**Visit note: bench robot for loading machines and testers**

The customer loads small parts by hand at benches where people also work. They want a six-axis collaborative robot arm that can move between benches. We expect to sell 200 a year. It is a middle-priced product: cost matters, but not at the expense of accuracy.

**Work**
- Payload 4 kg including the gripper, reach 900 mm. Lifting at 10 m/s² puts 80 N on the tool face.
- Return to a taught point within ±0.1 mm.
- Every joint turns at 150°/s or faster. Base and tool turn at least 270° to each side.
- The arm weighs no more than 13.6 kg, without its control box.

**People**
- It must stop when it touches someone, and have no loose cable to catch.
- After a stop or a power cut it holds its position. An emergency stop must not release the gripped part.
- Staff must be able to free a trapped person by moving a joint without drive power.

**What it meets**
- Each bench has a 140 mm square pad with four M8 holes on a 100 mm square, and two 6 mm pins 108 mm apart on the centre line. Only the supply connector may overhang the pad.
- Grippers fit ISO 9409-1-50-4-M6. They take 24 V, 0.5 A and two switched signals through a four-pin M8 connector.
- Our control box gives 48 V DC, 450 W at most, and a CAN bus through an eight-pin M23 cable. Its outputs can be fused and switched separately.

**Surroundings**
- Indoors, dry, up to 35 °C, IP40.

Processes and suppliers are open.

---

## What the stretched arm asks

I place the elbow 560 mm from the shoulder, the first wrist axis 264 mm further, and axis 6 another 172 mm on. That is 996 mm, so the arm needn't be dead straight at 900.

The tool face stands 121 mm off axis 5. With the wrist bent it reaches 560 + 264 + √(172² + 121²) = 1,034 mm from the shoulder, and I size for that.

- Shoulder, holding: 39 N × 1.034 m = 41 Nm, plus about 43 Nm of link weight (estimate), makes 84 Nm. With 80 N it is 126 Nm.
- Elbow, holding: 39 N × 0.474 m = 19 Nm, plus about 12 Nm of links, makes 31 Nm. With 80 N it is 50 Nm.
- Axis 5: 80 N × 0.121 m = 10 Nm.

At 1,034 mm, 0.1 mm is only 0.1 mrad. Play is therefore the first enemy.

## Choosing the joints and the fold

| Choice | Taken | Rejected, and why |
|---|---|---|
| Joint | Cylindrical servo whose housing carries the load | Motors and belts in each link: every link needs its own drive housing |
| Sizes | 88, 63 and 53 mm, two of each | One size: motor and gear weigh 1,075 g against 371 and 178 g, adding 3.2 kg |
| Reducer | Strain wave, 100:1 | Planetary: one arcminute of play moves the tool 0.3 mm |
| Layout | Elbow steps the forearm back toward the base axis | Stepping outward each time puts the wrist 118 + 94 + 94 = 306 mm aside, instead of 118 |
| Cables | Through the joints | Outside hose: it can catch |

A 50:1 gear would ask 108 / (50 × 0.8) = 2.7 Nm of the large motor, twice what it gives.

## Torque through each joint

All values are Nm.

| Axes | Held / with 80 N | Motor, rated | Gear, mean / peak | Bearing tilt | Output screws slip |
|---|---|---|---|---|---|
| 1, 2 | 84 / 126 | 108 | 108 / 157 | 276 | 221 |
| 3, 4 | 31 / 50 | 40 | 39 / 54 | 159 | 68 |
| 5, 6 | 5 / 10 | 16 | 11 / 28 | 37 | 43 |

The loads are those of axes 2, 3 and 5. Axis 1 turns about the vertical, so its bearing takes the shoulder's moment as tilt. Motor torque includes the ratio and 80 % efficiency. Bearing tilt is static capacity × pitch diameter / 2. Screw slip takes half of the 1,080 MPa yield as preload and 0.15 friction.

At 180°/s the motors run at 3,000 rpm. The large one's back EMF is then 38.5 V, and with warm windings at rated torque it asks 41 of the 48 V. One large axis at that point takes 108 × 3.14 / 0.8 = 424 W at the motor's shaft alone, so the controller must share out the 450 W.

## Keeping a rigid gear centred

The wave generator sits rigidly on a hollow motor shaft, so shaft and circular spline must share one axis. The motor housing's skirt centres the spline, and is bored in one chucking with the front bearing's seat. The rear bearing is bonded while a gauge holds the shaft true.

Hardened pins carry the flexspline's torque to the output. The medium servo's are stressed most: 54 Nm / (3 × 10.5 mm) = 1.7 kN, or 242 MPa in a 3 mm pin. Flange, thrust disc and flexspline are reamed as one set.

A thin tube, fixed to the output, runs back through the shaft. It shields the harness and carries the output's code ring. A 19-bit step is 12 µrad, or 0.012 mm at the tool.

## Links

Both links are 64 × 2.5 mm tube. The shoulder's peak torque bends it at 157,000 / 7,150 = 22 MPa, so stiffness decides the size: a 50 mm tube with the same wall has 46 % of it. The end pieces are bonded over 25 mm, 24 of them at full diameter. The same torque puts a mean shear of 157,000 / (π × 29.35² × 24) = 2.4 MPa on the most loaded side.

Angle brackets join servos and links. Each is a cylinder on a foot with a wall across it. The servo lies on one side, and a cap closes the other over wires and screws.

## Turning the wires and stopping safely

A twelve-core harness, 4.4 mm across, runs from each drive board to the next, through tubes of 8 and 10 mm bore. It lies there in a greased slack helix, which takes up the twist of a full turn each way.

The 48 V comes as three fused lines: motors, brakes with gate drivers, and logic with the tool. A stop kills the first two, and the gripper keeps its supply. Through the gear the brakes hold 170, 55 and 25 Nm, against 84, 31 and 5. A hold-to-run button in the box feeds the brake line alone, to free a joint by hand.

With the shoulder's brake open, 84 Nm pull the arm down. Each drive therefore shorts its motor's leads before it opens the brake. At the shoulder the load then drives 9 × 0.84 / 1.35 = 5.6 A through windings of 0.09 Ω a phase, which turn 3 × 5.6² × 0.09 = 8.5 W into heat. So the arm sinks at 8.5 / 84 = 0.1 rad/s, or about 0.1 m/s at the tool (estimate).

The gripper's own lead has to run outside, where a loose loop could catch. A clip on the tool head, a fifth of a turn from the connector, holds it against the head. It takes leads up to 5 mm thick, and one M4 screw frees them when the gripper is changed. The lead needs an angled plug, since a straight one would hold it off the head in a loop.

## What 200 arms a year allow

Each servo size needs 400 sets a year, which suits bar work without casting tools.

| Pieces | Material | Process and its demand |
|---|---|---|
| Servo housings, bell, collar, end pieces, tool head | 6061-T6, black anodised | Turned, then drilled; round shapes |
| Brackets | 6061-T6, clear anodised | Turned blank, then milled; radii at inner corners |
| Base plate; heat spreaders | 6061-T6, anodised | Milled from plate |
| Link tubes | 6061-T6, black anodised | Sawn; all detail goes into the end pieces |
| Shafts, output flanges, thrust discs, threaded hubs | 42CrMo4 | Turned; close seats ground |
| Cable tubes; cup washers | 304 | Turned and ground; laser-cut |
| Caps | ABS | Moulded; tapered bosses |
| Cable bushes | Acetal | Turned |
| Cable anchors, wrist plug cradle, lead clip | PA12 | Printed from powder |
| Drive and tool boards | FR4 | Etched and populated |

Motors, gear sets, bearings, seals, brakes, encoders and connectors are bought.

## Building it and opening it again

Each servo is closed, wired and run in by itself. The motor enters the gear last, slowly turned, guided by the skirt. The arm then grows from base to tool, with each harness plugged at mid-range. Taking off the caps exposes screws and plugs, and a servo is changed together with its harness. Servo 5 is closed in behind its collar, so a short lead brings its plug under the wrist cap.

## Against the brief

| Target | Verdict |
|---|---|
| 4 kg at 900 mm | Met for reach and torque: 996 mm to axis 6; 84 of 108 Nm at the shoulder, 31 of 39 at the elbow. How long it can hold that at 35 °C isn't shown |
| Lifting at 10 m/s², 80 N at the tool face | Missed at full stretch: the load and the links' weight take 126 of 157 Nm and 50 of 54, and accelerating the links takes both joints past their peak (estimate) |
| ±0.1 mm | To be tested |
| 150°/s | Met: 180°/s, within the shared 450 W; raising the stretched arm at 150°/s takes 84 × 2.62 / 0.8 = 275 W at the motor's shaft |
| 270° each way, base and tool | Met: 360° |
| 13.6 kg | Missed: about 14.25 kg by estimate |
| Pad and bench holes | Met: 122 mm square plate on the 140 mm pad; four 9 mm holes on 100 mm; pin hole and slot 108 mm apart; only the connector overhangs |
| Tool face, gripper supply, control box | Met: ISO pattern; 24 V from the tool board; M23 inlet. The box still needs a braking shunt, and contacts that tie the dead brake line to 0 V |
| Stops on contact | To be tested; sensed from motor currents and both encoders |
| Holds position, keeps its grip | Met: the weakest brake margin is 55 against 31 Nm |
| Joint can be moved without drive power | To be tested: the control box needs the release button, a battery to open the brakes in a power cut, and the hand has to turn the shorted motor through the gear |
| No loose cable | Met on the arm itself; the gripper's own lead stays outside, held close by an angled plug and a clip on the tool head |
| 35 °C, IP40 | 35 °C missed by estimate: the medium boards reach 83 °C, and their 80 °C limit cuts the load; IP40 to be tested |
| Middle price | Not costed; parts and machining have to be priced for 200 arms a year |

The weak spots are my own trade-offs:

- At full stretch the shoulder and elbow can't lift 4 kg at 10 m/s². The controller must lift more gently there. Will the buyer accept that? If not, both need the next gear size, wider housings round it and drive boards for more current, all of which adds weight; the model that follows has none of these yet.
- The gears' full-life torques are 67 and 24 Nm at 2,000 rpm. An arm that always works stretched wears them sooner, since holding alone takes 84 and 31. Their life in the customer's cycle has to be worked out; if it is too short, they too call for the next size.
- The medium servos' boards run near 83 °C by estimate, and their plugs bear 85. That is with a heat spreader leading their heat to the housing. A temperature sensor on every drive board stops the arm on its brakes at 80 °C, so the load of that estimate can't be kept up. These boards need bridges with less loss or a better path for their heat; neither is drawn yet.
- The large boards can't carry peak current for long. The time has to be worked out, and the controller must keep to it.
- There are no hard stops; the controller limits every axis. Either those limits are proved fail-safe, or the axes get stops.

## Weighs too much, and has yet to be freed and run hot

- Brackets and base bell must shed 14.25 − 13.6 = 0.65 kg; what that costs in stiffness has to be worked out.
- The speed at which a freed arm sinks, and the force that the hand needs to move it, have to be tested.
- A run at 35 °C must show what load the drive boards' 80 °C limit leaves.

The lighter brackets and bell aren't in the model that follows yet. They hold up its release, and so do both tests, the others in the table, the cooler boards, the control box's additions, the axis limits, the sums on gear life, peak current and cost, and the buyer's answer on lifting.

design.py (build123d, millimetres) builds the pieces and their assembly, and ends with product, the parts list, where each made piece names the folder of its shop programs. Its other words: bodies: what moves as one, the first standing still; joins: how the copies of a body hold; joints: a tree, each at 0 in the pose drawn; couples: gears, screws, belts and cables; cables: drawn only; order: each copy with the way it comes from, and how far; show: about six seconds of the product at work; stands: false if it is held, hung or bolted down; mounted: what a wall, door or bench holds; yearly: how many are made in a year; spec: the ratings, loads, sizes and flows of such a product; drives: what moves each axis; tools: tool points with their payload; tolerances: datums, sizes and fits that matter, by piece. Part 1 of 3:

FILE: design.py
"""Six-axis collaborative arm, 4 kg payload: six cylindrical servos in three sizes, seven angle brackets, two tubes."""
import math
from collections import defaultdict
from types import SimpleNamespace as Sizes

from build123d import *


# ---- the arm
UPPER_ARM, FOREARM = 560, 264  # axis 2 to axis 3, axis 3 to axis 4; with the wrist 996 to axis 6, for a rated reach of 900
ANGLES = (1.5, 41, 99.5, -50, -30, 180)
RANGES = (360, 360, 160, 170, 360, 360)
SPEED, RATIO, EFFICIENCY, PAYLOAD = 180, 100, 0.8, 4

# ---- fits and lead-ins
PILOT = 1  # depth of the recess that centres a servo's rear or its output flange
SLIP = 0.04  # play of a pilot or a bonded seat, on the diameter
CLOSE = 0.01  # play of the gauged H6/h6 pilots that centre a strain wave gear and its motor shaft, and of a hub on a ground journal
TIGHT, BONDED = 0.01, 0.02  # k5 seat in a ball bearing, and M6 seat round the front one; H7 seat round the others, with retaining compound
NECK_PLAY = 0.1  # the gear case's neck only carries the bright ring, and stays clear of the motor housing's skirt
SEAM = 0.5  # running gap in front of each servo
LEAD = 0.3  # lead-in chamfer
FLAT = 0.6  # driving flats on a motor shaft
DRAW = 0.02  # the thrust disc springs so far on the roller bearing's inner ring, until its screws seat it on the flange
INNER_SHIM = 0.2  # between that ring and the flange's shoulder; it is chosen to the measured stack, and so sets the draw
FINE, RUN_OUT = 0.5, 0.75  # pitch of the threads on motor shaft and cable tube, and the plain length behind them
HUB_RELIEF = 2 * RUN_OUT  # a screwed hub is bored clear of its thread for so far before its journal

# Screws are class 12.9 and take thread locker; those of the plastic caps and the lead clip have a nylon patch
# ---- metric screws: pitch, medium and coarse clearance hole, counterbore, head diameter, key
METRIC = {m: Sizes(pitch=p, clear=c, coarse=w, sink=s, head=h, key=k) for m, p, c, w, s, h, k in (
    (2, 0.4, 2.4, 2.6, 4.2, 3.8, 1.5), (3, 0.5, 3.4, 3.6, 6, 5.5, 2.5), (4, 0.7, 4.5, 4.8, 7.5, 7, 3), (5, 0.8, 5.5, 5.8, 10, 8.5, 4), (6, 1, 6.6, 7, 11, 10, 5))}
HEAD_ROOM = 0.3  # a sunk head lies this far under the face
DRILL_POINT = 0.3  # length of a twist drill's point, in diameters


def spaced(count, first=0):
    return [first + k * 360 / count for k in range(count)]


PAIRED = [a + b for a in spaced(4) for b in (30, 60)]  # eight holes that leave the way free for a bracket's wall


def bolts(m, length, r, angles, grip=None):
    """A circle of socket screws; grip is the length of thread that they engage."""
    return Sizes(m=m, length=length, r=r, angles=angles, grip=grip)


FIN_PITCH, FIN_GAP, FIN_DEPTH = 2, 0.9, 0.6  # cooling grooves round each motor
RING_EDGE = 0.6  # radius on both edges of a bright ring

# ---- the inside of the servos
FLOOR, SPIGOT = 4, 2.5  # floor of the rear housing, and how far it enters the motor housing
BALL_WIDTH, BALL_INNER, BALL_WALL = 5, 2.9, 1.7  # 68xx bearings: width, inner ring over the bore, and the boss round them
STEADY_WIDTH, STEADY_INNER = 4, 1.6  # 67xx bearing that steadies the cable tube at its code ring
ROTOR_STOP, PARTITION = 0.8, 0.8  # collar on the shaft; wall between the front ball bearing and the input seal
SEAL_WIDTH, SEAL_WALL = 3, 3  # the lip seals on the wave generator and on the cable tube
CORD, CORD_SEAT, CORD_GROOVE = 1, 0.8, 1.2  # O-rings on both faces of the circular spline
SPLINE_PILOT = 5  # the circular spline's ground spigot, as wide as the O-ring's bore, which centres the gear case
SLEEVE_WALL, SLEEVE_TIGHT = 0.5, 0.2  # round the motor's leads, where they pass the floor
DISC_STEP, PIN_SUNK, PIN_ROOM = 2, 0.1, 0.6  # the thrust disc enters the roller bearing so far; room behind and before the flexspline's pins
NUT_THREAD, NUT_WALL, NUT_ROUND = 4, 3, 3  # the nut that clamps the wave generator; its flats begin in front of a round part
BRAKE_WIDTH, BRAKE_PILOT, HEAD_BOARD, BOARD, BOARD_HOLE = 9, 2, 1, 1.6, 8
HEAD_POST, BOARD_POST, STUD, STUD_HOLE = 6, 4, 3, 3.5  # standoffs from the brake to the encoder head, and on to the drive board; their threads
# Levels from the brake's back: its hub, the end of the shaft's journal, the shaft's end, the back of the tube's bearing, the code rings' read faces, the tube's end
BRAKE_HUB, HUB_PILOT, SHAFT_END, STEADY, READ, TUBE_END = 6, 4.75, 1.3, -3, -4.5, -8
FAST_RING, SLOW_RING, RING_WIDTH, RING_GAP = 3, 1.1, 4, 0.5  # code rings: both thicknesses, the outer one's width, the gap between them
SPANNER_HOLE, SPANNER_DEPTH = 1.5, 2  # holes and flats by which the rings' hubs are tightened
POSTS, BRAKE_SCREWS, KEEPERS = spaced(3), spaced(3, 40), spaced(2)
BUS_IN, BUS_OUT, LEADS, ENCODER_AT, ENCODER_IN = 60, 300, 180, 211, 3  # angles of the sockets on a drive board; the last lies so far inside its rim
KEEPER_LENGTH, KEEPER_WALL = 8, 4
TUBE_SKIN, TUBE_STOP, TUBE_TIGHT = 1.5, 1, 0.02  # wall of the cable tube; the flange's lip against which it is pressed, and its interference
BUSH_LENGTH, BUSH_RIM, BUSH_TIGHT = 6, 1, 0.2  # the bush and the grommet in its ends
WIRE, BUNDLE = 2, 4.4  # four cores of the harness, and all twelve
HELIX_BEND, HELIX_CLEAR, GROMMET_GRIP = 3 * BUNDLE, 0.3, 2  # the slack helix in a cable tube: its bend radius and its gap to the wall; the grommet flares behind its grip
ANCHOR_RISE, ANCHOR_T, ANCHOR_ARM, ANCHOR_TONGUE, ANCHOR_AT = 4, 2, 4.8, 1.8, BUS_OUT - 180  # the bridge over a drive board, to whose tongue the harness is tied
TIE_WIDTH, TIE_T, TIE_HEAD = 2.5, 1, (3.6, 5, 4.7)
TIE_AT = ANCHOR_RISE + ANCHOR_T + 2.4
DOWEL_LENGTH, DOWEL_HOLE, DOWEL_TIGHT, DOWEL_FREE = 6, 3.6, -0.01, 0.02  # its holes: depth, and size over the pin's


def connector(name, amps, ways, pitch, long, wide, high, mated, rows=2):
    """A plug and socket: amperes a pin, pins a row, the socket's body, and the height with the plug in."""
    return Sizes(name=name, amps=amps, ways=ways, rows=rows, pitch=pitch, long=long, wide=wide, high=high, mated=mated, wall=min(0.6, wide / 5), floor=min(1.5, high / 3.5))


# ball bearings, encoders and drive board come in two sizes
BIG = Sizes(name="large", shaft=17, ball=26, bearing="6803", hub=20, tube=13, journal=12, steady=18, steady_name="6701", head=60, post=25, code=42, track=14.5, board=66,
            lead_hole=8.5, lead_d=1.7, notch=13, notch_r=28.5, bus_r=23, motor_r=19, legs=POSTS,
            bus=connector("Micro-Fit 3.0", 8.5, 6, 3, 21.7, 7.4, 9.9, 17.6), motor=connector("Micro-Fit 3.0", 8.5, 5, 3, 18.7, 7.4, 9.9, 17.6))
LITTLE = Sizes(name="small", shaft=15, ball=24, bearing="6802", hub=18, tube=11, journal=10, steady=15, steady_name="6700", head=39, post=17, code=29, track=9, board=40.5,
               lead_hole=5.6, lead_d=1.1, notch=8, notch_r=15.5, bus_r=14.5, motor_r=10, legs=POSTS[1:],  # no leg of the anchor where the harness comes in
               bus=connector("JST PHD", 3, 6, 2, 13.9, 5, 6.5, 8.8), motor=connector("JST PHD", 3, 5, 2, 11.9, 5, 6.5, 8.8))
ENCODER_PLUG = connector("JST SUR", 0.5, 6, 0.8, 7, 2.2, 1.75, 2.3, rows=1)
PORT_PLUG, BUTTON_PLUG = (connector("JST SH", 1, ways, 1, ways + 2, 2.9, 4.25, 6.3, rows=1) for ways in (4, 2))
WRIST_PLUG, WRIST_PLUG_AT, WRIST_RIB = connector("2 mm in-line", 3, 6, 2, 14.9, 6.5, 10, 15), 13.5, (0.8, 1.6)  # on servo 5's short lead, under the cap before it; its mounting ribs
CRADLE_LONG, CRADLE_FLOOR, CRADLE_WALL, CRADLE_PLAY, CRADLE_EAR, BARB = 8, 2, 1.4, 0.1, 5, (0.4, 1.4)  # the cradle into which its socket snaps
CRADLE_BOLTS = bolts(2, 6, 26, (-7.5, 7.5), 4)


def servo(**sizes):
    """A servo's sizes, with the levels along its axis worked out: z = 0 at the wall behind it, z = length at the bracket that it turns."""
    s = Sizes(**sizes)
    s.r = s.od / 2
    s.split = s.floor - SPIGOT
    s.stack0 = s.floor + s.motor.head + 0.5
    s.stack1 = s.stack0 + s.motor.stack
    s.shield = s.stack1 + s.motor.head + 0.5
    s.ball1 = s.stack1 + ROTOR_STOP + 0.5
    s.seal0 = s.ball1 + BALL_WIDTH + PARTITION
    s.spline0 = s.seal0 + SEAL_WIDTH + CORD_SEAT
    s.spline1 = s.spline0 + s.gear.width
    s.boss = s.spline1 + s.gear.cup
    s.roller1 = s.roller0 + s.roller.width
    s.cap0 = s.roller1 - s.pocket
    s.front, s.face = s.length - SEAM, s.length + PILOT
    s.ball0 = s.floor + 2 - BALL_WIDTH
    s.flange0, s.shoulder = s.roller0 + DISC_STEP + DRAW, s.roller1 + INNER_SHIM
    s.heel = min(s.roller.pitch - 1, s.flange - 2)  # the inner shim's outside: it bears on the inner ring alone
    s.brake_notch = s.lead - s.kit.lead_d - 0.6
    s.brake0 = s.floor - FLOOR - BRAKE_WIDTH
    s.head0 = s.brake0 - HEAD_POST - HEAD_BOARD
    s.board0 = s.head0 - BOARD_POST - BOARD
    s.shaft0, s.shaft1 = s.brake0 + SHAFT_END, s.spline1 + NUT_THREAD - 0.5
    s.journal0, s.journal1 = s.brake0 + HUB_PILOT, s.spline1 - 1
    s.tube0, s.tube1 = s.brake0 + TUBE_END, s.face - TUBE_STOP
    s.gear_seat = s.spline0 - s.gear_bolts.grip + s.gear_bolts.length
    s.rear_seat = s.rear_bolts.m + HEAD_ROOM - s.wall
    s.rear_bolts.grip = s.rear_seat + s.rear_bolts.length - s.split
    s.boss_wall = round(0.084 * s.gear.pd, 1)
    s.cup_seat = s.boss - s.boss_wall - s.washer
    s.cup_bolts.grip = s.cup_seat + s.cup_bolts.length - s.roller0 - DISC_STEP
    s.pin0 = s.boss - s.boss_wall + PIN_SUNK
    s.pin_hole = s.pin0 + s.pins.length + PIN_ROOM - s.flange0
    s.out_seat = s.face - s.out_bolts.grip + s.out_bolts.length
    s.rated = min(round(s.motor.nm * RATIO * EFFICIENCY), s.gear.mean)
    s.peak = min(round(s.motor.peak * RATIO * EFFICIENCY), s.gear.peak)
    per_amp = s.motor.nm / (math.sqrt(2) * s.motor.amps)  # N m for an ampere of a phase's crest
    s.crest = round(s.peak / (RATIO * EFFICIENCY) / per_amp, 1)  # amperes at the axis's peak torque
    s.emf = round(math.sqrt(3) * per_amp / 1.5 * math.radians(SPEED * RATIO), 1)  # crest volts between two leads at top speed
    return s


# A brake holds its stretched axis about twice over, and stops it within the gear's momentary limit (284, 110 and 54 N m)
# A bearing cap stops short of its case by "gap": on the 88 and 53 a shim, chosen to the ring's measured width, sets this; on the 63 the screws pass through the ring
LARGE = servo(
    od=88, length=108, wall=10, foot=56.5, fins=(24.5, 19), band=(68, 72.5),
    kit=BIG, floor=11.7, room=72, lead=30, roller0=90.5, pocket=2.5, gap=0.05, shim=0.2, flange=57, seal=(64, 3.5), oring=67, washer=2, dowel=3, dowel_at=90, window=28, opening=72, passage=22,
    motor=Sizes(od=75, air=50, bore=38, stack=30, head=3.5, coil=68.5, slots=18, poles=20, nm=1.35, peak=3.9, amps=9, ohms=0.18, grams=(410, 90, 155)),
    brake=Sizes(od=69, nm=1.7, grams=(220, 20)),
    gear=Sizes(size=25, od=85, width=10, cup=21.8, pd=63.5, boss=40, bore=20, nm=67, mean=108, peak=157, grams=(210, 84, 126)),
    roller=Sizes(bore=40, od=65, width=10, pitch=52, d=3.8, kn=10.6, kind="split outer ring", grams=(92.7, 67.3)),
    gear_bolts=bolts(4, 50, 37.5, spaced(12), 6.4), cup_bolts=bolts(4, 16, 15, spaced(8)), pins=Sizes(d=4, length=16, r=15, angles=spaced(4, 22.5)),
    rear_bolts=bolts(4, 25, 40.5, PAIRED), out_bolts=bolts(5, 10, 24, PAIRED, 5))
MEDIUM = servo(
    od=63, length=86, wall=8, foot=37.5, fins=(28.5, 12), band=(55.5, 59),
    kit=LITTLE, floor=13.7, room=51, lead=22, roller0=72, pocket=1.5, gap=0.2, shim=0, flange=40, seal=(46, 3), oring=47, washer=1.5, dowel=2.5, dowel_at=90, window=26, opening=49, passage=20,
    motor=Sizes(od=51, air=33, bore=25, stack=15, head=2.5, coil=47.5, slots=12, poles=14, nm=0.5, peak=1.3, amps=4.2, ohms=0.9, grams=(145, 35, 41)),
    brake=Sizes(od=49, nm=0.55, grams=(105, 10)),
    gear=Sizes(size=17, od=60, width=6.5, cup=21.4, pd=43.2, boss=27.2, bore=11, nm=24, mean=39, peak=54, grams=(75, 30, 45)),
    roller=Sizes(bore=32, od=60, width=8, pitch=42.5, d=4, kn=7.5, kind="drilled outer ring", grams=(72, 44)),  # it bears a tilt of 159 N m
    gear_bolts=bolts(3, 45, 27, spaced(12), 5.5), cup_bolts=bolts(3, 12, 9.5, spaced(6)), pins=Sizes(d=3, length=12, r=10.5, angles=spaced(3, 30)),
    rear_bolts=bolts(3, 25, 28.5, [side * a for side in (1, -1) for a in (40, 70, 110, 150)]), out_bolts=bolts(4, 8, 16, spaced(6, 30), 4))
SMALL = servo(
    od=53, length=82.5, wall=7, foot=34.5, fins=(28.5, 11), band=(53.5, 57),
    kit=LITTLE, floor=23.7, room=41.5, lead=17, roller0=71.5, pocket=1.5, gap=0.05, shim=0.2, flange=32, seal=(36, 2.5), oring=37.5, washer=1.5, dowel=2.5, dowel_at=120, window=16, opening=39,
    motor=Sizes(od=41, air=27, bore=20, stack=8, head=2.5, coil=38.4, slots=12, poles=14, nm=0.2, peak=0.5, amps=2.7, ohms=0.92, grams=(51, 21, 16)),
    brake=Sizes(od=39, nm=0.25, grams=(62, 6)),
    gear=Sizes(size=14, od=50, width=6, cup=18.5, pd=35.6, boss=23, bore=11, nm=7.8, mean=11, peak=28, grams=(45, 18, 27)),
    roller=Sizes(bore=25, od=36, width=5, pitch=30.5, d=2, kn=2.4, kind="super slim", grams=(11, 9)),
    gear_bolts=bolts(3, 40, 22, spaced(6), 6.5), cup_bolts=bolts(3, 12, 8.5, spaced(6)), pins=Sizes(d=2.5, length=10, r=9, angles=spaced(3, 30)),
    rear_bolts=bolts(3, 35, 23.5, spaced(6, 30)), out_bolts=bolts(3, 8, 13.2, PAIRED, 4))
SERVOS = (LARGE, LARGE, MEDIUM, MEDIUM, SMALL, SMALL)

# ---- the heat spreader under a medium servo's drive board
SPREADER_D, SPREADER_CLEAR, SPREADER_FLOOR, SPREADER_EDGE = 48, 0.5, 1, 1  # outside; gap round and behind the encoder head; floor; chamfer toward the harness
SPREADER_BORE, SPREADER_CUT = 15, 5.5  # room for the output ring's hub; the side toward the motor's leads is cut away so far from the axis
POST_ROOM, PIN_WINDOW = 5.5, (16, 6)  # openings in the floor for a standoff, and for the pins of a bus socket
SPREADER_ROOM, SPREADER_HEIGHT = LITTLE.head + 2 * SPREADER_CLEAR, HEAD_POST + HEAD_BOARD + SPREADER_CLEAR + SPREADER_FLOOR
SPREADER_BOLTS = bolts(2, 20, MEDIUM.lead, BRAKE_SCREWS[::2], 3)  # two of the brake's three screws hold it too
SPREADER_SEAT, SPREADER_HOLE = SPREADER_BOLTS.length - SPREADER_BOLTS.grip - BRAKE_WIDTH, 2.2  # close holes, by which the screws centre it
PAD_T, PAD_GAP = 3, BOARD_POST - SPREADER_CLEAR - SPREADER_FLOOR  # the thermal pad as bought, and as the board squeezes it

# ---- brackets and caps
PROUD, SADDLE = 2, 0.5  # a bracket stands proud of its servo; gap round the servo in its saddle
LARGE.foot_bolts, MEDIUM.foot_bolts, SMALL.foot_bolts = LARGE.out_bolts, bolts(4, 12, 22, PAIRED, 6.8), SMALL.out_bolts
BOSS_D, BOSS_H, BOSS_BORE, BOSS_ROOM = 53, 3, 33, 5.5  # spigot under the 67 mm brackets
RIM_RELIEF = 0.2  # a bracket and its link bear on the spigot's end, under the screws, and their rims stay clear
BLEND = 10  # radius in which a cheek meets the wall
LARGE.hollow, MEDIUM.hollow, HOLLOW_ROOT = 62, 44, 4  # under its cap an output bracket's cheeks are solid, up to a hollow round the screws with a fillet at its floor
DUCT, DUCT_OFF, SADDLE_SKIN = (20, 10), 1, 1.5  # the harness passes beside that bracket's wall, which stands whole on the foot
CAP_PROUD, CAP_WALL, CAP_GAP = 1, 2, 0.3
CAP_SCREW, CAP_SCREW_LENGTH, CAP_SCREW_GRIP = 4, 10, 4  # the screw lies 4 inside the servo's radius, its head just under the cap's face
RIB_WIDTH, RIB_BACK, RIB_HEIGHT, RIB_ROOT = 6, 7.5, 7.5, 5.5  # the rib that takes the cap's screw
BOARD_REBATE = 1.5  # behind a small servo, whose drive board stands out of its housing
PEG_D, PEG_HOLE, PEG_LENGTH, PEG_IN, PEGS = 2, 2.2, 3, 1.5, (135, 225)

# ---- base
PLATE, PLATE_T, PLATE_CORNER, MOUNT, MOUNT_HOLE = 122, 10, 4, 100, 9  # four M8 on a 100 mm square
BELL_D, BELL_SHOULDER, BELL_NECK, BELL_TOP = 120, 45.5, 60, 69.5
BELL_BORE, BELL_SPIGOT, BELL_SCREW_LENGTH, BELL_RECESS, BELL_PLAY = 94, 2, 35, 97, 0.2
PLATE_BOLTS = bolts(5, 12, 55, spaced(8, 22.5), 7.3)
LOCATE_D, LOCATE_AT, LOCATE_SLOT, LOCATE_DEPTH = 6, 54, 8, 6  # 6 H7 hole and slot underneath, for two pins in the bench
LIP = 0.4  # rim of the recess that centres a servo in the bell and the collar
INLET_Z, INLET_SEAT, INLET_FLANGE, INLET_T, INLET_HOLES, INLET_BODY, INLET_OUT = 28.5, 57.5, 26, 3, 19.8, 19, 25  # M23 flange receptacle
INLET_GRIP, INLET_DEPTH = 5, 12
EARTH_AT, EARTH_GRIP = (-30, -22), 4.2  # the spot under the lug is masked in anodising

# ---- tubes
TUBE_D, TUBE_WALL, BOND, BOND_GAP = 64, 2.5, 25, 0.3  # wall and bonded lap
FLARE, FLARE_SHOULDER, FLARE_NECK = 30, 14.5, 21  # the upper arm's foot
FLARE_BORE, FLARE_FLOOR, PLUG_RIM, PLUG_FLOOR = 36, 14, 2, 14
FLARE_BOLTS = bolts(5, 16, LARGE.foot_bolts.r, PAIRED, 11)  # longer, for threads in aluminium
UPPER_TUBE = UPPER_ARM - LARGE.foot - FLARE - MEDIUM.foot - PLUG_RIM
FORE_TUBE = FOREARM - 2 * (MEDIUM.foot + PLUG_RIM)
COLLAR, COLLAR_SHOULDER, COLLAR_NECK = 17.5, 8, 13.5  # flare behind servo 5
COLLAR_BORE, COLLAR_ROOM, COLLAR_TWIST, COLLAR_SCREW_LENGTH = 37.6, 5, 15, 40
COLLAR_FLUTE, COLLAR_FLUTE_DEPTH = 6, 10  # room for the legs of servo 5's cable anchor

# ---- tool head; the face is ISO 9409-1-50-4-M6
HEAD_D, HEAD_LENGTH, FLANGE_T = 63, 35, 12
HEAD_BORE, HEAD_FLOOR, HEAD_SPIGOT, HEAD_SCREW_LENGTH = 47, 7, 2, 10
ISO_R, ISO_BOLTS, ISO_PIN, ISO_PIN_AT, ISO_RECESS, ISO_DEPTH, ISO_GRIP = 25, spaced(4, 45), 6, 90, 31.5, 6, 7.5
FLANGE_BOLTS = bolts(3, 16, 27.5, spaced(3, 60), 7.3)
FLANGE_DOWEL_AT = 0
PORT_Z, PLUG_AT, BUTTON_AT, CLIP_HOLES = 11, 20, -6, (-90, -32, 90, 150, 210)  # on the head's side
PLUG_THREAD, PLUG_SEAT, PLUG_SPOT, BUTTON_D, CLIP_GRIP = 8, 30.7, 12.5, 6, 4
CLIP_AT, CLIP_LEAD, CLIP_WALL, CLIP_LONG, CLIP_SCREW_LENGTH = 90, 5, 1.2, 9, 8  # the clip under which the gripper's lead runs round the head
TOOL_BOARD, TOOL_POST, TOOL_POSTS, TOOL_STANDOFF = 44, 18.5, spaced(3, 60), 5
TOOL_SLOT, TOOL_NOTCH, TOOL_NOTCH_R = (10, 15.5), 16, 17.5  # the bus plug passes the board's slot, the other leads its notch
TOOL_BUS_AT, TOOL_BUS_R, TOOL_LEADS, TOOL_LEADS_AT = 240, 16, 12.5, (27, -14)  # its sockets
FLANGE_ROOM, FLANGE_ROOM_DEPTH = 42, 4.5  # for the leads' loops, in the flange's back

UP, DOWN = (Align.CENTER, Align.CENTER, Align.MIN), (Align.CENTER, Align.CENTER, Align.MAX)
REAR, FRONT, SERVO_SIDE, CAP_SIDE, ACROSS = (0, 0, -1), (0, 0, 1), (1, 0, 0), (-1, 0, 0), (0, 1, 0)


# ======================================================================== features
def half_section(*corners):
    """A half section in XZ. A corner is (r, z), (r, z, chamfer) or (r, z, -fillet radius)."""
    with BuildSketch(Plane.XZ) as sketch:
        with BuildLine():
            Polyline(*[c[:2] for c in corners], close=True)
        make_face()
        for r, z, size in (c for c in corners if len(c) > 2):
            corner = sketch.vertices().sort_by_distance((r, z, 0))[0]
            chamfer(corner, size) if size > 0 else fillet(corner, -size)
    return sketch.sketch


def polar(r, angle, z=0):
    return Vector(r * math.cos(math.radians(angle)), r * math.sin(math.radians(angle)), z)


def facing(r, angles, z, way=1):
    """Places on a circle, on a face that looks along +z (way 1) or -z (way -1)."""
    return [Pos(polar(r, a, z)) * Rot(0 if way > 0 else 180, 0, 0) for a in angles]


def radial(r, angle, z):
    """A place on a cylinder's side, looking outward."""
    return Pos(polar(r, angle, z)) * Rot(0, 0, angle) * Rot(0, 90, 0)


def drilled(d, depth):
    Cylinder(d / 2, depth, align=DOWN, mode=Mode.SUBTRACT)


def tap_depths(m, grip):
    """Depth of the full thread and of the core hole, for a screw that engages grip."""
    thread = round(grip + 1.5 * METRIC[m].pitch + 0.05, 1)
    return thread, round(thread + 1.5 * METRIC[m].pitch + 0.05, 1)


def tapped(m, grip):
    thread, core = tap_depths(m, grip)
    drilled(m, thread)
    drilled(m - METRIC[m].pitch, core)


def counterbored(m, sunk, through, hole=None):
    drilled(METRIC[m].sink, sunk)
    drilled(hole or METRIC[m].clear, through)


def d_bore(d, z0, z1):
    """A bore that fits a motor shaft and its flat."""
    with BuildSketch(Plane.XY.offset(z0)) as bore:
        Circle(d / 2)
        with Locations((d / 2 - FLAT + 0.02, 0)):
            Rectangle(2, d, align=(Align.MIN, Align.CENTER), mode=Mode.SUBTRACT)
    extrude(bore.sketch, amount=z1 - z0, mode=Mode.SUBTRACT)


def spanner_flats(across, z0, z1):
    with BuildSketch(Plane.XY.offset(z0)) as flats:
        with GridLocations(across + 2, 0, 2, 1):
            Rectangle(2, across)
    extrude(flats.sketch, amount=z1 - z0, mode=Mode.SUBTRACT)


def lead_notch(k, inner):
    """The gap through which the motor's leads pass a brake, an encoder head or a board."""
    with BuildSketch() as notch:
        with Locations((-inner, 0)):
            RectangleRounded(20, k.notch, 1, align=(Align.MAX, Align.CENTER))
    return notch.sketch


# ======================================================================== servo pieces that are made
def make_rear_housing(s):
    k, b, z0, seat, back, pilot = s.kit, s.rear_bolts, -PILOT, s.ball0 - 0.2, s.floor - FLOOR, (s.brake.od + SLIP) / 2
    with BuildPart() as part:
        revolve(half_section(
            (s.room / 2, z0, LEAD), (s.r, z0, LEAD), (s.r, s.split), ((s.motor.od - CLOSE) / 2, s.split), ((s.motor.od - CLOSE) / 2, s.floor, LEAD),
            (k.ball / 2 + BALL_WALL, s.floor), (k.ball / 2 + BALL_WALL, s.ball0 + BALL_WIDTH), ((k.ball + BONDED) / 2, s.ball0 + BALL_WIDTH, LEAD), ((k.ball + BONDED) / 2, seat),
            (k.ball / 2 - 1.5, seat), (k.ball / 2 - 1.5, back), (pilot, back), (pilot, back - BRAKE_PILOT, LEAD), (s.room / 2, back - BRAKE_PILOT)), axis=Axis.Z)
        with Locations(*facing(b.r, b.angles, z0, -1)):
            drilled(METRIC[b.m].clear, s.split - z0)
        with Locations(*facing(b.r, KEEPERS, z0, -1)):
            counterbored(2, s.split - KEEPER_WALL - z0, s.split - z0)
        with Locations(*facing(b.r, [s.dowel_at], z0, -1)):
            drilled(s.dowel + DOWEL_TIGHT, DOWEL_HOLE)
        with Locations(*facing(s.lead, BRAKE_SCREWS, back, -1)):
            drilled(2, FLOOR)
        with Locations(*facing(s.lead, [LEADS], s.floor)):
            drilled(k.lead_hole, FLOOR + BRAKE_PILOT)
    return part.part


def fin_grooves(s):
    return [s.fins[0] + n * FIN_PITCH for n in range(s.fins[1])]


def coil_room(s):
    """Inner and outer radius of the groove in which the front winding head lies, round the ball bearing's boss."""
    return s.kit.ball / 2 + BALL_WALL, s.motor.coil / 2 + 0.5


def make_motor_housing(s):
    """Its front wall has the ball bearing on the motor's side and a lip seal on the gear's; the skirt centres the circular spline."""
    k, seat, lip, relief, (boss, coil) = s.kit, s.ball1 + BALL_WIDTH, s.kit.ball / 2 - 1.5, s.oring / 2 + CORD, coil_room(s)
    fins = [c for z in fin_grooves(s) for c in ((s.r, z), (s.r - FIN_DEPTH, z), (s.r - FIN_DEPTH, z + FIN_GAP), (s.r, z + FIN_GAP))]
    with BuildPart() as part:
        revolve(half_section(
            (s.motor.od / 2, s.split, LEAD), (s.r, s.split), *fins, (s.r, s.band[0]), (s.gear.od / 2, s.band[0], LEAD), (s.gear.od / 2, s.spline0),
            (relief, s.spline0), (relief, s.spline0 - CORD_SEAT), (k.ball / 2, s.spline0 - CORD_SEAT, LEAD), (k.ball / 2, s.seal0), (lip, s.seal0), (lip, seat), ((k.ball - TIGHT) / 2, seat),
            ((k.ball - TIGHT) / 2, s.ball1, LEAD), (boss, s.ball1), (boss, s.shield), (coil, s.shield), (coil, s.stack1), (s.motor.od / 2, s.stack1)), axis=Axis.Z)
        with Locations(*facing(s.gear_bolts.r, s.gear_bolts.angles, s.spline0)):
            tapped(s.gear_bolts.m, s.gear_bolts.grip)
        with Locations(*facing(s.rear_bolts.r, s.rear_bolts.angles, s.split, -1)):
            tapped(s.rear_bolts.m, s.rear_bolts.grip)
        with Locations(*facing(s.rear_bolts.r, KEEPERS, s.split, -1)):
            tapped(2, KEEPER_LENGTH - KEEPER_WALL)
    return part.part


def make_bright_ring(s):
    bore, z0, z1 = (s.gear.od - NECK_PLAY + SLIP) / 2, s.band[0] + 0.05, s.band[1] - 0.05  # the gear screws bear on the circular spline, not on this ring
    with BuildPart() as part:
        revolve(half_section((bore, z0, 0.2), (s.r, z0, -RING_EDGE), (s.r, z1, -RING_EDGE), (bore, z1, 0.2)), axis=Axis.Z)
    return part.part


def case_top(s):
    """The face on which the gear screws enter the case."""
    return s.cap0 if s.shim else s.roller0


def case_room(s):
    """Radius of the room round the flexspline."""
    return s.gear.pd / 2 + 0.7


def case_pilot(s):
    """From and to, of the gear case's seat on the circular spline."""
    return s.spline1 + CORD_SEAT, s.spline1 + SPLINE_PILOT + 0.5


def make_gear_case(s):
    """It is centred on the circular spline's spigot, round whose root the O-ring lies."""
    b, neck, room, lip = s.gear_bolts, (s.gear.od - NECK_PLAY) / 2, case_room(s), round(s.roller.od / 2 - s.roller.width / 3, 1)
    pilot, relief, (mouth, floor) = s.oring / 2, s.oring / 2 + CORD_GROOVE, case_pilot(s)
    ledge = [(lip, s.roller0), (lip, s.boss + 0.5), (room, s.boss + 0.5 - room + lip)] if lip < room else [(room, s.roller0)]
    with BuildPart() as part:
        revolve(half_section(
            (relief, s.spline1), (neck, s.spline1, LEAD), (neck, s.band[1]), (s.r, s.band[1]), (s.r, s.cap0), (s.roller.od / 2, s.cap0, LEAD), (s.roller.od / 2, s.roller0),
            *ledge, (room, floor), (pilot, floor), (pilot, mouth, LEAD), (relief, mouth)), axis=Axis.Z)
        with Locations(*facing(b.r, b.angles, case_top(s))):
            drilled(METRIC[b.m].clear, case_top(s) - s.spline1)
    return part.part


def make_bearing_cap(s):
    """It presses the bearing's outer ring; a film of flange sealant closes its joint with the case."""
    b, z0, lip, seal, heel = s.gear_bolts, s.cap0 + s.gap, s.flange / 2 + 0.5, s.front - s.seal[1], s.roller1 + s.shim
    ring = max(lip, s.roller.pitch / 2 + 0.75)  # it bears on the outer ring alone
    relief = [(lip, heel + 0.3), (ring, heel + 0.3)] if ring > lip else []
    with BuildPart() as part:
        revolve(half_section(
            (s.roller.od / 2, z0, LEAD), (s.r, z0), (s.r, s.front, LEAD), (s.seal[0] / 2, s.front, LEAD), (s.seal[0] / 2, seal), (lip, seal), *relief, (ring, heel), (s.roller.od / 2, heel)), axis=Axis.Z)
        with Locations(*facing(b.r, b.angles, s.front)):
            counterbored(b.m, s.front - s.gear_seat, s.front - z0)
    return part.part


def flange_nose(s):
    """The level of an output flange's rear end: the large one has a nose that centres the flexspline."""
    return s.boss - 3 if s.gear.bore > s.kit.tube else s.flange0


def make_output_flange(s):
    """The cable tube is pressed in up to a lip; in the two smaller servos it is the flexspline's pilot."""
    bore, lip, pilot = (s.kit.tube - TUBE_TIGHT) / 2, s.kit.tube / 2 - TUBE_SKIN, s.gear.bore / 2
    seat, z0 = (s.roller.bore - CLOSE) / 2, s.flange0
    nose = [(bore, flange_nose(s), LEAD), (pilot, flange_nose(s), LEAD), (pilot, z0)] if flange_nose(s) < z0 else [(bore, z0, LEAD)]
    with BuildPart() as part:
        revolve(half_section(
            *nose, (seat, z0, LEAD), (seat, s.shoulder), ((s.flange - SLIP) / 2, s.shoulder, LEAD), ((s.flange - SLIP) / 2, s.face, LEAD),
            (lip, s.face, LEAD), (lip, s.tube1), (bore, s.tube1)), axis=Axis.Z)
        with Locations(*facing(s.out_bolts.r, s.out_bolts.angles, s.face)):
            tapped(s.out_bolts.m, s.out_bolts.grip)
        with Locations(*facing(s.out_bolts.r, [0], s.face)):
            drilled(s.dowel + DOWEL_TIGHT, DOWEL_HOLE)
        with Locations(*facing(s.cup_bolts.r, s.cup_bolts.angles, z0, -1)):
            tapped(s.cup_bolts.m, s.cup_bolts.grip)
        with Locations(*facing(s.pins.r, s.pins.angles, z0, -1)):
            drilled(s.pins.d + DOWEL_TIGHT, s.pin_hole)
        with Locations(*facing(s.pins.r, s.pins.angles, z0 + s.pin_hole)):
            Cone(s.pins.d / 2 - 0.05, 0, DRILL_POINT * s.pins.d, align=UP, mode=Mode.SUBTRACT)
    return part.part


def make_thrust_disc(s):
    """It clamps the bearing's inner ring; the pins that carry the flexspline's torque to the flange pass through it, in holes that are reamed through all three at once."""
    b, bore, rim, spigot, top = s.cup_bolts, (s.gear.bore + SLIP) / 2, s.roller.pitch / 2 - 0.7, (s.roller.bore - SLIP) / 2, s.roller0 + DISC_STEP
    with BuildPart() as part:
        revolve(half_section(
            (bore, s.boss, LEAD), (s.gear.boss / 2, s.boss), (s.gear.boss / 2 + 0.5, s.boss + 0.5), (rim, s.boss + 0.5), (rim, s.roller0), (spigot, s.roller0), (spigot, top, LEAD), (bore, top)), axis=Axis.Z)
        with Locations(*facing(b.r, b.angles, top)):
            drilled(METRIC[b.m].clear, top - s.boss)
        with Locations(*facing(s.pins.r, s.pins.angles, top)):
            drilled(s.pins.d + DOWEL_TIGHT, top - s.boss)
    return part.part


def washer_holes(s):
    """Middle and radius of the holes for the screws and the cable tube."""
    b = s.cup_bolts
    return [(polar(b.r, a), b.m / 2 + 0.15) for a in b.angles] + [(Vector(), s.kit.tube / 2 + 0.15)]


def make_cup_washer(s):
    """It lies under the flexspline's screws, and shuts the pins in."""
    with BuildPart() as part:
        with BuildSketch(Plane.XY.offset(s.cup_seat)):
            Circle(s.gear.boss / 2 + 0.5)
            for at, r in washer_holes(s):
                with Locations(at):
                    Circle(r, mode=Mode.SUBTRACT)
        extrude(amount=s.washer)
    return part.part


def shaft_flats(s):
    """From and to, of the flats for the brake disc and the wave generator."""
    return (s.shaft0, s.ball0 - 1), (s.spline0, s.shaft1)


def shaft_threads(s):
    """From and to, of the threads for the motor ring's hub and the cam nut."""
    return (s.shaft0, s.journal0 - RUN_OUT), (s.shaft1, s.journal1 + RUN_OUT)


def make_motor_shaft(s):
    k = s.kit
    bore, screw, slip, seat, heel, rotor = k.tube / 2 + 0.5, (k.shaft - SLIP) / 2, (k.shaft - CLOSE) / 2, (k.shaft + TIGHT) / 2, k.shaft / 2 + 1.2, (s.motor.bore - SLIP) / 2
    back, collar, front = s.ball0 + BALL_WIDTH, s.stack1 + ROTOR_STOP, s.ball1 + BALL_WIDTH
    with BuildPart() as part:
        revolve(half_section(
            (bore, s.shaft0), (screw, s.shaft0, LEAD), (screw, s.journal0), (slip, s.journal0 + LEAD), (slip, s.ball0 - 0.5), (seat, s.ball0), (seat, back), (heel, back), (heel, s.stack0),
            (rotor, s.stack0, LEAD), (rotor, s.stack1), (rotor + 1, s.stack1), (rotor + 1, collar), (heel, collar), (heel, s.ball1), (seat, s.ball1), (seat, front), (slip, front + 0.5),
            (slip, s.journal1 - LEAD), (screw, s.journal1), (screw, s.shaft1, LEAD), (bore, s.shaft1)), axis=Axis.Z)
        for z0, z1 in shaft_flats(s):
            with Locations((k.shaft / 2 - FLAT, 0, z0)):
                Box(2, k.shaft, z1 - z0, align=(Align.MIN, Align.CENTER, Align.MIN), mode=Mode.SUBTRACT)
    return part.part


def make_cam_nut(k):
    """It clamps the wave generator, and holds the lip seal that runs on the cable tube; z = 0 is the wave generator's face."""
    bore, r, pocket, top = k.shaft / 2, k.shaft / 2 + NUT_WALL, k.tube / 2 + SEAL_WALL, NUT_THREAD + SEAL_WIDTH
    with BuildPart() as part:
        revolve(half_section((bore, 0), (r, 0, LEAD), (r, top, LEAD), (pocket, top, LEAD), (pocket, NUT_THREAD), (bore, NUT_THREAD)), axis=Axis.Z)
        spanner_flats(2 * r - 2, NUT_ROUND, top)
    return part.part


def spanner_holes(k):
    return facing((k.steady / 2 + k.code / 2 - RING_WIDTH) / 2, spaced(2), STEADY, -1)


def make_motor_ring_hub(k):
    """Screwed on the motor shaft, it clamps the brake's hub and carries the motor's code ring and the cable tube's bearing. z = 0 is the back of the brake."""
    bore, r, seat, spigot, stop = k.shaft / 2, k.shaft / 2 + 2, (k.steady + BONDED) / 2, (k.code - SLIP) / 2 - RING_WIDTH, READ + FAST_RING
    with BuildPart() as part:
        revolve(half_section(
            (bore, BRAKE_HUB, LEAD), (r, BRAKE_HUB, LEAD), (r, stop + 1), (spigot + 2, stop + 1), (spigot + 2, stop), (spigot, stop), (spigot, STEADY, LEAD),
            (seat, STEADY, LEAD), (seat, SHAFT_END), (bore, SHAFT_END)), axis=Axis.Z)
        with Locations(*spanner_holes(k)):
            drilled(SPANNER_HOLE, SPANNER_DEPTH)
    return part.part


def make_output_ring_hub(k):
    """Screwed on the cable tube, it clamps that bearing and carries the output's code ring. z = 0 is the back of the brake."""
    bore, nose, r = k.journal / 2, k.journal / 2 + 0.7, k.tube / 2 + 1.1
    with BuildPart() as part:
        revolve(half_section((bore, TUBE_END), (r, TUBE_END, LEAD), (r, READ), (nose, READ), (nose, STEADY, 0.15), (bore, STEADY, 0.15)), axis=Axis.Z)
        spanner_flats(k.tube + 1, TUBE_END, TUBE_END + SPANNER_DEPTH)
    return part.part


def make_tube(d, wall, z0, z1):
    with BuildPart() as part:
        with BuildSketch(Plane.XY.offset(z0)):
            Circle(d / 2)
            Circle(d / 2 - wall, mode=Mode.SUBTRACT)
        extrude(amount=z1 - z0)
    return part.part


def make_cable_tube(s):
    """From the rear: a thread, the journal for bearing and hub, and a ramp on which the lip seal opens."""
    k, step, shoulder = s.kit, s.brake0 + READ, s.brake0 + STEADY + STEADY_WIDTH
    bore, screw, journal, r = k.tube / 2 - TUBE_SKIN, (k.journal - SLIP) / 2, (k.journal - CLOSE) / 2, k.tube / 2
    with BuildPart() as part:
        revolve(half_section(
            (bore, s.tube0), (screw, s.tube0, LEAD), (screw, step), (journal, step + LEAD), (journal, shoulder), (r - 0.15, shoulder), (r, shoulder + 0.6), (r, s.tube1, LEAD), (bore, s.tube1)), axis=Axis.Z)
    return part.part


def make_cable_bush(k):
    """It keeps the wires off the rear end of the cable tube; z = 0 is that end."""
    seat, bore, rim = k.tube / 2 - TUBE_SKIN + BUSH_TIGHT / 2, k.tube / 2 - TUBE_SKIN - 0.75, k.journal / 2 - 0.4
    with BuildPart() as part:
        revolve(half_section((bore, -BUSH_LENGTH), (seat, -BUSH_LENGTH, LEAD), (seat, 0), (rim, 0), (rim, BUSH_RIM), (bore, BUSH_RIM, -0.8)), axis=Axis.Z)
    return part.part


TIE_BORE, TIE_OFF = BUNDLE + ANCHOR_TONGUE, ANCHOR_TONGUE / 2  # the tie goes round the harness and the tongue beside it


def make_cable_anchor(k):
    """It stands on the drive board's screws; z = 0 is the board's rear face, and the tongue lies toward +x."""
    top, tongue, legs = ANCHOR_RISE + ANCHOR_T, TIE_AT + TIE_WIDTH / 2 + 0.1, [ANCHOR_AT - a for a in k.legs]
    with BuildPart() as part:
        with BuildSketch(Plane.XY.offset(ANCHOR_RISE)):
            Circle(BUNDLE / 2 + 2.5)
            with Locations(*[Rot(0, 0, a) * Pos(k.post / 2, 0) for a in legs]):
                SlotCenterToCenter(k.post, ANCHOR_ARM)
        extrude(amount=ANCHOR_T)
        with Locations(*facing(k.post, legs, 0)):
            Cylinder(ANCHOR_ARM / 2, ANCHOR_RISE, align=UP)
        for z0, z1, r in ((top, tongue, TIE_BORE / 2), (tongue, tongue + 1, TIE_BORE / 2 + 0.6)):  # the tongue, and the lip that keeps the tie on it
            with BuildSketch(Plane.XY.offset(z0)):
                with Locations((TIE_OFF, 0)):
                    Circle(r)
                with Locations((ANCHOR_TONGUE, 0)):
                    Rectangle(TIE_BORE, 2 * TIE_BORE, align=(Align.MIN, Align.CENTER), mode=Mode.INTERSECT)
            extrude(amount=z1 - z0)
        Hole(BUNDLE / 2 + 0.2)
        with Locations((0, 0, ANCHOR_RISE)):
            Cone(BUNDLE / 2 + 0.9, BUNDLE / 2 + 0.2, 0.7 * ANCHOR_T, align=UP, mode=Mode.SUBTRACT)  # a flared mouth toward the twisting length
        with Locations(*facing(k.post, legs, top)):
            drilled(METRIC[2].clear, top)
    return part.part


def make_wrist_cradle():
    """Four barbed fingers hold the wrist socket, and its ribs, between them, take the plug's push and pull. z = 0 is the bracket's wall, x = 0 the axis of servo 4."""
    c, b = WRIST_PLUG, CRADLE_BOLTS
    inner, top, ear = c.long / 2 + CRADLE_PLAY, CRADLE_FLOOR + c.wide + CRADLE_PLAY, polar(b.r, b.angles[1])
    outer, tip = inner + CRADLE_WALL, c.long / 2 - BARB[0]
    with BuildPart() as part:
        with BuildSketch():
            with Locations((WRIST_PLUG_AT - outer, 0)):
                Rectangle(ear.X - WRIST_PLUG_AT + outer, CRADLE_LONG, align=(Align.MIN, Align.CENTER))
            with Locations((ear.X, 0)):
                SlotCenterToCenter(2 * ear.Y, CRADLE_EAR, rotation=90)
        extrude(amount=CRADLE_FLOOR)
        for side in (1, -1):
            finger = ((inner, CRADLE_FLOOR), (outer, CRADLE_FLOOR), (outer, top + BARB[1]), (inner + 0.3, top + BARB[1]), (tip, top + 0.2), (tip, top), (inner, top))
            extrude(half_section(*[(WRIST_PLUG_AT + side * x, z) for x, z in finger]), amount=CRADLE_LONG / 2, both=True)
        with Locations((WRIST_PLUG_AT, 0, CRADLE_FLOOR)):
            Box(2 * outer, WRIST_RIB[1] + 2 * CRADLE_PLAY, top + BARB[1], align=UP, mode=Mode.SUBTRACT)
        with Locations(*facing(b.r, b.angles, CRADLE_FLOOR)):
            drilled(METRIC[b.m].clear, CRADLE_FLOOR)
    return part.part


def spreader_outline(d):
    """A disc that is open at the hub, the standoff and the bus sockets' pins, and stops short of the motor's socket and leads."""
    with BuildSketch() as outline:
        Circle(d / 2)
        Circle(SPREADER_BORE / 2, mode=Mode.SUBTRACT)
        with Locations((LITTLE.post, 0)):
            Circle(POST_ROOM / 2, mode=Mode.SUBTRACT)
        with Locations(*[Rot(0, 0, a) * Pos(LITTLE.bus_r, 0) for a in (BUS_IN, BUS_OUT)]):
            SlotOverall(*PIN_WINDOW, rotation=90, mode=Mode.SUBTRACT)
        with Locations((-SPREADER_CUT, 0)):
            Rectangle(d, d, align=(Align.MAX, Align.CENTER), mode=Mode.SUBTRACT)
    return outline.sketch


def make_heat_spreader():
    """It reaches over the encoder head, and leads the bridges' heat through the brake to the housing; its skirt stands on a film of heat paste. z = 0 is the back of the brake."""
    b = SPREADER_BOLTS
    with BuildPart() as part:
        extrude(spreader_outline(SPREADER_D), amount=-SPREADER_HEIGHT)
        chamfer(part.edges().group_by(Axis.Z)[0].sort_by(SortBy.LENGTH)[-1], SPREADER_EDGE)
        drilled(SPREADER_ROOM, SPREADER_HEIGHT - SPREADER_FLOOR)
        with Locations(*facing(b.r, b.angles, -SPREADER_HEIGHT, -1)):
            counterbored(b.m, SPREADER_HEIGHT - SPREADER_SEAT, SPREADER_HEIGHT, SPREADER_HOLE)
    return part.part


def make_drive_board(k):
    """The bare board; z = 0 looks to the servo's rear and carries the sockets."""
    with BuildPart() as part:
        with BuildSketch():
            Circle(k.board / 2)
            Circle(BOARD_HOLE / 2, mode=Mode.SUBTRACT)
            add(lead_notch(k, k.notch_r), mode=Mode.SUBTRACT)
            with PolarLocations(k.post, len(POSTS)):
                Circle(1.1, mode=Mode.SUBTRACT)
        extrude(amount=BOARD)
    return part.part


# ======================================================================== servo pieces that are bought
def make_stator(s):
    m = s.motor
    with BuildPart() as part:
        with BuildSketch(Plane.XY.offset(s.stack0)):
            Circle((m.od - SLIP) / 2)
            Circle(m.air / 2, mode=Mode.SUBTRACT)
            with PolarLocations(m.air / 2, m.slots):
                Rectangle(2.4, 1.2, mode=Mode.SUBTRACT)  # slot mouths
        extrude(amount=m.stack)
    return part.part


def make_windings(s):
    m = s.motor
    inner, outer = m.air / 2 + 1, m.coil / 2
    with BuildPart() as part:
        revolve(half_section((inner, s.stack0), (inner, s.stack0 - m.head, 0.6), (outer, s.stack0 - m.head, 0.6), (outer, s.stack0)), axis=Axis.Z)
        revolve(half_section((inner, s.stack1), (outer, s.stack1), (outer, s.stack1 + m.head, 0.6), (inner, s.stack1 + m.head, 0.6)), axis=Axis.Z)
        with Locations((0, 0, s.stack0 - m.head), (0, 0, s.stack1 + m.head)):
            with PolarLocations((inner + outer) / 2, m.slots, 180 / m.slots):
                Box(outer - inner + 2, 0.8, 1.5 * m.head, mode=Mode.SUBTRACT)  # between the coils
    return part.part


def make_rotor(s):
    m = s.motor
    with BuildPart() as part:
        with BuildSketch(Plane.XY.offset(s.stack0)):
            Circle(m.air / 2 - 0.4)  # air gap 0.4
            Circle(m.bore / 2, mode=Mode.SUBTRACT)
            with PolarLocations(m.air / 2, m.poles):
                Rectangle(4, 0.6, mode=Mode.SUBTRACT)  # between the magnets
        extrude(amount=m.stack)
    return part.part


def make_circular_spline(s):
    g, b = s.gear, s.gear_bolts
    teeth, rim, pilot, top = 0.501 * g.pd, (g.od - CLOSE) / 2, (s.oring - CLOSE) / 2, s.spline1 + SPLINE_PILOT
    with BuildPart() as part:  # its fine teeth are drawn as a smooth face
        revolve(half_section((teeth, s.spline0), (rim, s.spline0, 0.5), (rim, s.spline1, 0.5), (pilot, s.spline1), (pilot, top, LEAD), (teeth, top)), axis=Axis.Z)
        with Locations(*facing(b.r, b.angles, s.spline1)):
            drilled(b.m + 0.5, g.width)
    return part.part


def make_flexspline(s):
    g, b, z = s.gear, s.cup_bolts, s.boss
    bore, r, t = (g.bore + CLOSE) / 2, 0.4965 * g.pd, 0.012 * g.pd
    with BuildPart() as part:
        revolve(half_section(
            (bore, z, LEAD), (g.boss / 2, z), (g.boss / 2, z - t / 2), (r - 4 * t, z - t / 2), (r - t / 2, z - 4 * t), (r - t / 2, s.spline1 + t), (r, s.spline1), (r, s.spline0),
            (r - 1.5 * t, s.spline0), (r - 1.5 * t, z - 4.5 * t), (r - 4.5 * t, z - 1.5 * t), (g.boss / 2, z - 1.5 * t), (g.boss / 2, z - s.boss_wall), (bore, z - s.boss_wall)), axis=Axis.Z)
        with Locations(*facing(b.r, b.angles, z)):
            drilled(b.m + 0.5, s.boss_wall)
        with Locations(*facing(s.pins.r, s.pins.angles, z)):
            drilled(s.pins.d + DOWEL_TIGHT, s.boss_wall)
    return part.part

def make_wave_generator(s):
    g, hub, back = s.gear, s.kit.hub / 2, s.ball1 + BALL_WIDTH
    ball, track, mid = 0.07 * g.pd, 0.41 * g.pd, s.spline0 + g.width / 2
    with BuildPart() as part:  # its oval, a few tenths, isn't drawn
        revolve(half_section(
            (s.kit.shaft / 2, back, LEAD), (hub, back, 0.5), (hub, s.spline0 + 0.3), (0.475 * g.pd, s.spline0 + 0.3), (0.475 * g.pd, s.spline1), (track + 0.4 * ball, s.spline1), (track + 0.4 * ball, mid + 0.2),
            (track - 0.4 * ball, mid + 0.2), (track - 0.4 * ball, s.spline1), (s.kit.shaft / 2, s.spline1)), axis=Axis.Z)
        with Locations((0, 0, mid)):
            with PolarLocations(track, 23, 5):
                Sphere(ball / 2)
        with Locations((s.kit.shaft / 2 - FLAT + 0.02, 0, s.spline0 + 0.3)):
            Box(1, 7, g.width - 0.3, align=(Align.MIN, Align.CENTER, Align.MIN))  # the bore's driving flat
    return part.part


def make_roller_outer(s):
    c, z0, z1 = s.roller, 0, s.roller.width
    p, h, mid = c.pitch / 2 + 0.25, 0.707 * c.d, (z0 + z1) / 2
    with BuildPart() as part:
        revolve(half_section((p, z0), (c.od / 2, z0, 0.05 * c.width), (c.od / 2, z1, 0.05 * c.width), (p, z1), (p, mid + h), (p + h, mid), (p, mid - h)), axis=Axis.Z)
        if c.kind == "drilled outer ring":
            with Locations(*facing(s.gear_bolts.r, s.gear_bolts.angles, z1)):
                drilled(METRIC[s.gear_bolts.m].clear, c.width)
        if c.kind == "split outer ring":
            with BuildSketch(Plane.XZ):  # the seam of the ring
                with Locations((c.od / 2, mid)):
                    Rectangle(0.8, 0.04 * c.width)
            revolve(axis=Axis.Z, mode=Mode.SUBTRACT)
    return part.part


def make_roller_inner(s):
    c, z0, z1 = s.roller, 0, s.roller.width
    p, h, mid = c.pitch / 2, 0.707 * c.d, (z0 + z1) / 2
    with BuildPart() as part:  # the row of crossed rollers is drawn as one ridge
        revolve(half_section((c.bore / 2, z0, 0.05 * c.width), (p - 0.25, z0), (p - 0.25, mid - h), (p, mid - h), (p + h, mid), (p, mid + h), (p - 0.25, mid + h), (p - 0.25, z1), (c.bore / 2, z1, 0.05 * c.width)), axis=Axis.Z)
    return part.part


def make_shim(s):
    return make_tube(s.roller.od - 0.1, (s.roller.od - s.flange - 1.1) / 2, s.roller1, s.roller1 + s.shim)


def make_inner_shim(s):
    return make_tube(s.heel, (s.heel - s.roller.bore - 0.1) / 2, s.roller1, s.shoulder)


def make_ball_inner(bore, over=BALL_INNER, width=BALL_WIDTH):
    return make_tube(bore + over, over / 2, 0, width)


def make_ball_outer(bore, od, over=BALL_INNER, width=BALL_WIDTH):
    inner = (bore + over) / 2 + 0.05
    with BuildPart() as part:
        revolve(half_section((inner, 0), (od / 2, 0, LEAD), (od / 2, width, LEAD), (inner, width)), axis=Axis.Z)
    return part.part


def make_lip_seal(bore, od, width=SEAL_WIDTH):
    """z = 0 is the side toward the grease."""
    shaft, r = bore / 2, od / 2
    with BuildPart() as part:
        revolve(half_section((r - 0.7, 0), (r, 0, 0.2), (r, width), (shaft + 0.4, width), (shaft, 0.6), (shaft + 0.5, 0.4), (shaft + 0.9, width - 0.7), (r - 0.7, width - 0.7)), axis=Axis.Z)
    return part.part


def make_o_ring(bore):
    with BuildPart() as part:
        Torus((bore + CORD) / 2, CORD / 2)
    return part.part


def make_lead_sleeve(k):
    return make_tube(k.lead_hole + SLEEVE_TIGHT, SLEEVE_WALL, 0, FLOOR)


def make_grommet(k):
    """It grips the harness in the output's mouth, and so keeps the slack in the tube; z = 0 is the flange's face."""
    seat = k.tube / 2 - TUBE_SKIN + BUSH_TIGHT / 2
    with BuildPart() as part:  # its slit is drawn closed
        revolve(half_section(
            (BUNDLE / 2, BUSH_RIM - GROMMET_GRIP, -6), (seat - 0.8, -BUSH_LENGTH), (seat, -BUSH_LENGTH, 0.5), (seat, 0), (k.tube / 2, 0), (k.tube / 2, BUSH_RIM, LEAD), (BUNDLE / 2, BUSH_RIM)), axis=Axis.Z)
    return part.part


def make_cable_tie():
    with BuildPart() as part:
        Cylinder(TIE_BORE / 2 + TIE_T, TIE_WIDTH)
        with Locations((TIE_BORE / 2 + TIE_T - 0.3, 0)):
            Box(*TIE_HEAD, align=(Align.MIN, Align.CENTER, Align.CENTER))
        Hole(TIE_BORE / 2)
    return part.part


def make_brake_body(s):
    """z = 0 is the back of the magnet; the disc runs between armature and end plate."""
    k, bore, disc = s.kit, s.kit.shaft / 2 + 2.5, s.brake_notch - 0.5
    with BuildPart() as part:
        revolve(half_section((bore, 0), (s.brake.od / 2, 0, LEAD), (s.brake.od / 2, BRAKE_WIDTH, LEAD), (bore, BRAKE_WIDTH), (bore, 7.7), (disc, 7.7), (disc, 5.9), (bore, 5.9)), axis=Axis.Z)
        with Locations(*facing(s.lead, BRAKE_SCREWS, 0, -1)):
            drilled(2.2, BRAKE_WIDTH)
        with Locations(*facing(k.post, POSTS, 0, -1)):
            drilled(2, STUD + 1)
        extrude(lead_notch(k, s.brake_notch), amount=BRAKE_WIDTH, mode=Mode.SUBTRACT)
    return part.part


def make_brake_disc(s):
    """Its hub slides on the shaft's flat, up to the ball bearing."""
    k, hub, disc, nose = s.kit, s.kit.shaft / 2 + 2, s.brake_notch - 1, s.ball0 - s.brake0
    with BuildPart() as part:  # the lining floats on its hub, and is drawn as one with it
        revolve(half_section((0, BRAKE_HUB), (disc, BRAKE_HUB), (disc, 7.6), (hub, 7.6), (hub, nose - 0.5), (hub - 0.8, nose - 0.5), (hub - 0.8, nose), (k.shaft / 2, nose), (k.shaft / 2, 8.8), (0, 8.8)), axis=Axis.Z)
        d_bore(k.shaft, BRAKE_HUB, 8.8)
    return part.part


def make_motor_code_ring(k):
    """z = 0 is the back of the brake, as for the next two."""
    return make_tube(k.code, RING_WIDTH, READ, READ + FAST_RING)


def make_output_code_ring(k):
    od, bore = k.code - 2 * (RING_WIDTH + RING_GAP), k.journal + 1.4 + SLIP
    return make_tube(od, (od - bore) / 2, READ, READ + SLOW_RING)


def make_encoder_head(k):
    with BuildPart() as part:
        with BuildSketch(Plane.XY.offset(-HEAD_POST)):
            Circle(k.head / 2)
            Circle(k.tube / 2 + 1.6, mode=Mode.SUBTRACT)
            add(lead_notch(k, k.notch_r), mode=Mode.SUBTRACT)
            with PolarLocations(k.post, len(POSTS)):
                Circle(1.1, mode=Mode.SUBTRACT)
        extrude(amount=-HEAD_BOARD)
        with Locations(radial_chip((k.code - RING_WIDTH) / 2, 90), *[radial_chip(k.track, a) for a in spaced(2)]):
            Box(3, 5, 1, align=UP)  # one chip reads the motor's ring; two opposite ones read the output's, so that its run-out cancels
    return part.part


def radial_chip(r, angle):
    return Rot(0, 0, angle) * Pos(r, 0, -HEAD_POST)


def make_thermal_pad():
    """It sticks to the heat spreader, and yields round the board's parts; z = 0 is the back of the brake."""
    with BuildPart() as part:
        with BuildSketch(Plane.XY.offset(-SPREADER_HEIGHT)):
            add(spreader_outline(LITTLE.head))
        extrude(amount=-PAD_GAP)
    return part.part


def make_socket(c):
    with BuildPart() as part:
        Box(c.wide, c.long, c.high, align=UP)
        with Locations((0, 0, c.floor)):
            Box(c.wide - 2 * c.wall, c.long - 2 * c.wall, c.high, align=UP, mode=Mode.SUBTRACT)
            with Locations((c.wide / 2, 0, 0)):
                Box(1.4, 2.1, c.high, align=UP, mode=Mode.SUBTRACT)  # keyway
    return part.part


def make_wrist_socket():
    c = WRIST_PLUG
    with BuildPart() as part:
        add(make_socket(c))
        with Locations((0, 0, c.high / 2)):
            with GridLocations(0, c.long + WRIST_RIB[0], 1, 2):
                Box(c.wide, *WRIST_RIB)
    return part.part


def make_plug(c):
    with BuildPart() as part:
        with Locations((0, 0, c.floor)):
            Box(c.wide - 2 * c.wall, c.long - 2 * c.wall, c.high - c.floor, align=UP)
            with Locations((c.wide / 2 - 0.5, 0, 0)):
                Box(1, 2, c.high - c.floor, align=UP)  # key
        with Locations((0, 0, c.high)):
            Box(c.wide, c.long, c.mated - c.high, align=UP)
    return part.part


def make_screw(m, length):
    """ISO 4762."""
    with BuildPart() as part:
        revolve(half_section((0, -length), (m / 2, -length, 0.12 * m), (m / 2, 0), (METRIC[m].head / 2, 0), (METRIC[m].head / 2, m, 0.1 * m), (0, m)), axis=Axis.Z)
        with BuildSketch(Plane.XY.offset(m)):
            RegularPolygon(METRIC[m].key / 2, 6, major_radius=False)
        extrude(amount=-0.55 * m, mode=Mode.SUBTRACT)
    return part.part


def make_dowel(d, length=DOWEL_LENGTH):
    with BuildPart() as part:
        revolve(half_section((0, 0), (d / 2, 0, 0.1 * d), (d / 2, length, 0.1 * d), (0, length)), axis=Axis.Z)
    return part.part


def make_standoff(length):
    with BuildPart() as part:
        with BuildSketch():
            RegularPolygon(2, 6, major_radius=False, rotation=30)
        extrude(amount=length)
        Cylinder(1, STUD, align=DOWN)
        with Locations((0, 0, length)):
            drilled(2, STUD_HOLE)
    return part.part


# ======================================================================== brackets and caps
# A bracket's origin is where its two axes meet: the foot lies toward -z, the next servo toward +x, the cap toward -x.
def wall_face(s, way):
    """The frame on a wall's servo side (way 1) or cap side (way -1), with z along +x and angle 0 toward the foot."""
    return Pos(way * s.wall / 2, 0, 0) * Rot(0, 90, 0)


def on_wall(s, way, r, angles, sunk=0):
    return [wall_face(s, way) * at for at in facing(r, angles, -way * sunk, way)]


def foot_level(s):
    """The level at which a foot bears on the thread of what it is screwed to."""
    return -s.foot - BOSS_H if s is MEDIUM else -s.foot + PILOT


def foot_seat(s):
    return foot_level(s) + s.foot_bolts.length - s.foot_bolts.grip


def window_top(s, holds):
    """The foot's bore opens into a housing bracket's wall, and stops short of an output bracket's."""
    return 3 - s.opening / 2 if holds == "rear" else -s.r - SADDLE - SADDLE_SKIN


def duct_middle(s):
    return -s.wall / 2 - DUCT_OFF - DUCT[1] / 2


def duct_outline(s):
    with BuildSketch(Plane.XY.offset(foot_level(s))) as duct:
        with Locations((duct_middle(s), 0)):
            SlotOverall(*DUCT, rotation=90)
    return duct.sketch


def bracket_section(s, holds):
    """The turned blank: a cylinder with a ball end, the foot's pilot and the cable bore."""
    r, z, top = s.r + PROUD, -s.foot, window_top(s, holds)
    if s is MEDIUM:
        low, step, z = z - BOSS_H, z - BOSS_H + BOSS_ROOM, z + RIM_RELIEF
        foot = [(s.window / 2, step), (BOSS_BORE / 2, step), (BOSS_BORE / 2, low, 0.5), ((BOSS_D - SLIP) / 2, low, LEAD), ((BOSS_D - SLIP) / 2, z)]
    else:
        foot = [(s.window / 2, z + PILOT, 0.5), (s.flange / 2, z + PILOT), (s.flange / 2, z, LEAD)]
    with BuildSketch(Plane.XZ) as blank:
        add(Plane.XZ.to_local_coords(half_section((0, top), (s.window / 2, top), *foot, (r, z, -1), (r, 0), (0, 0))))
        with BuildLine():
            CenterArc((0, 0), r, 0, 90)
            Polyline((0, r), (0, 0), (r, 0))
        make_face()
    return blank.sketch
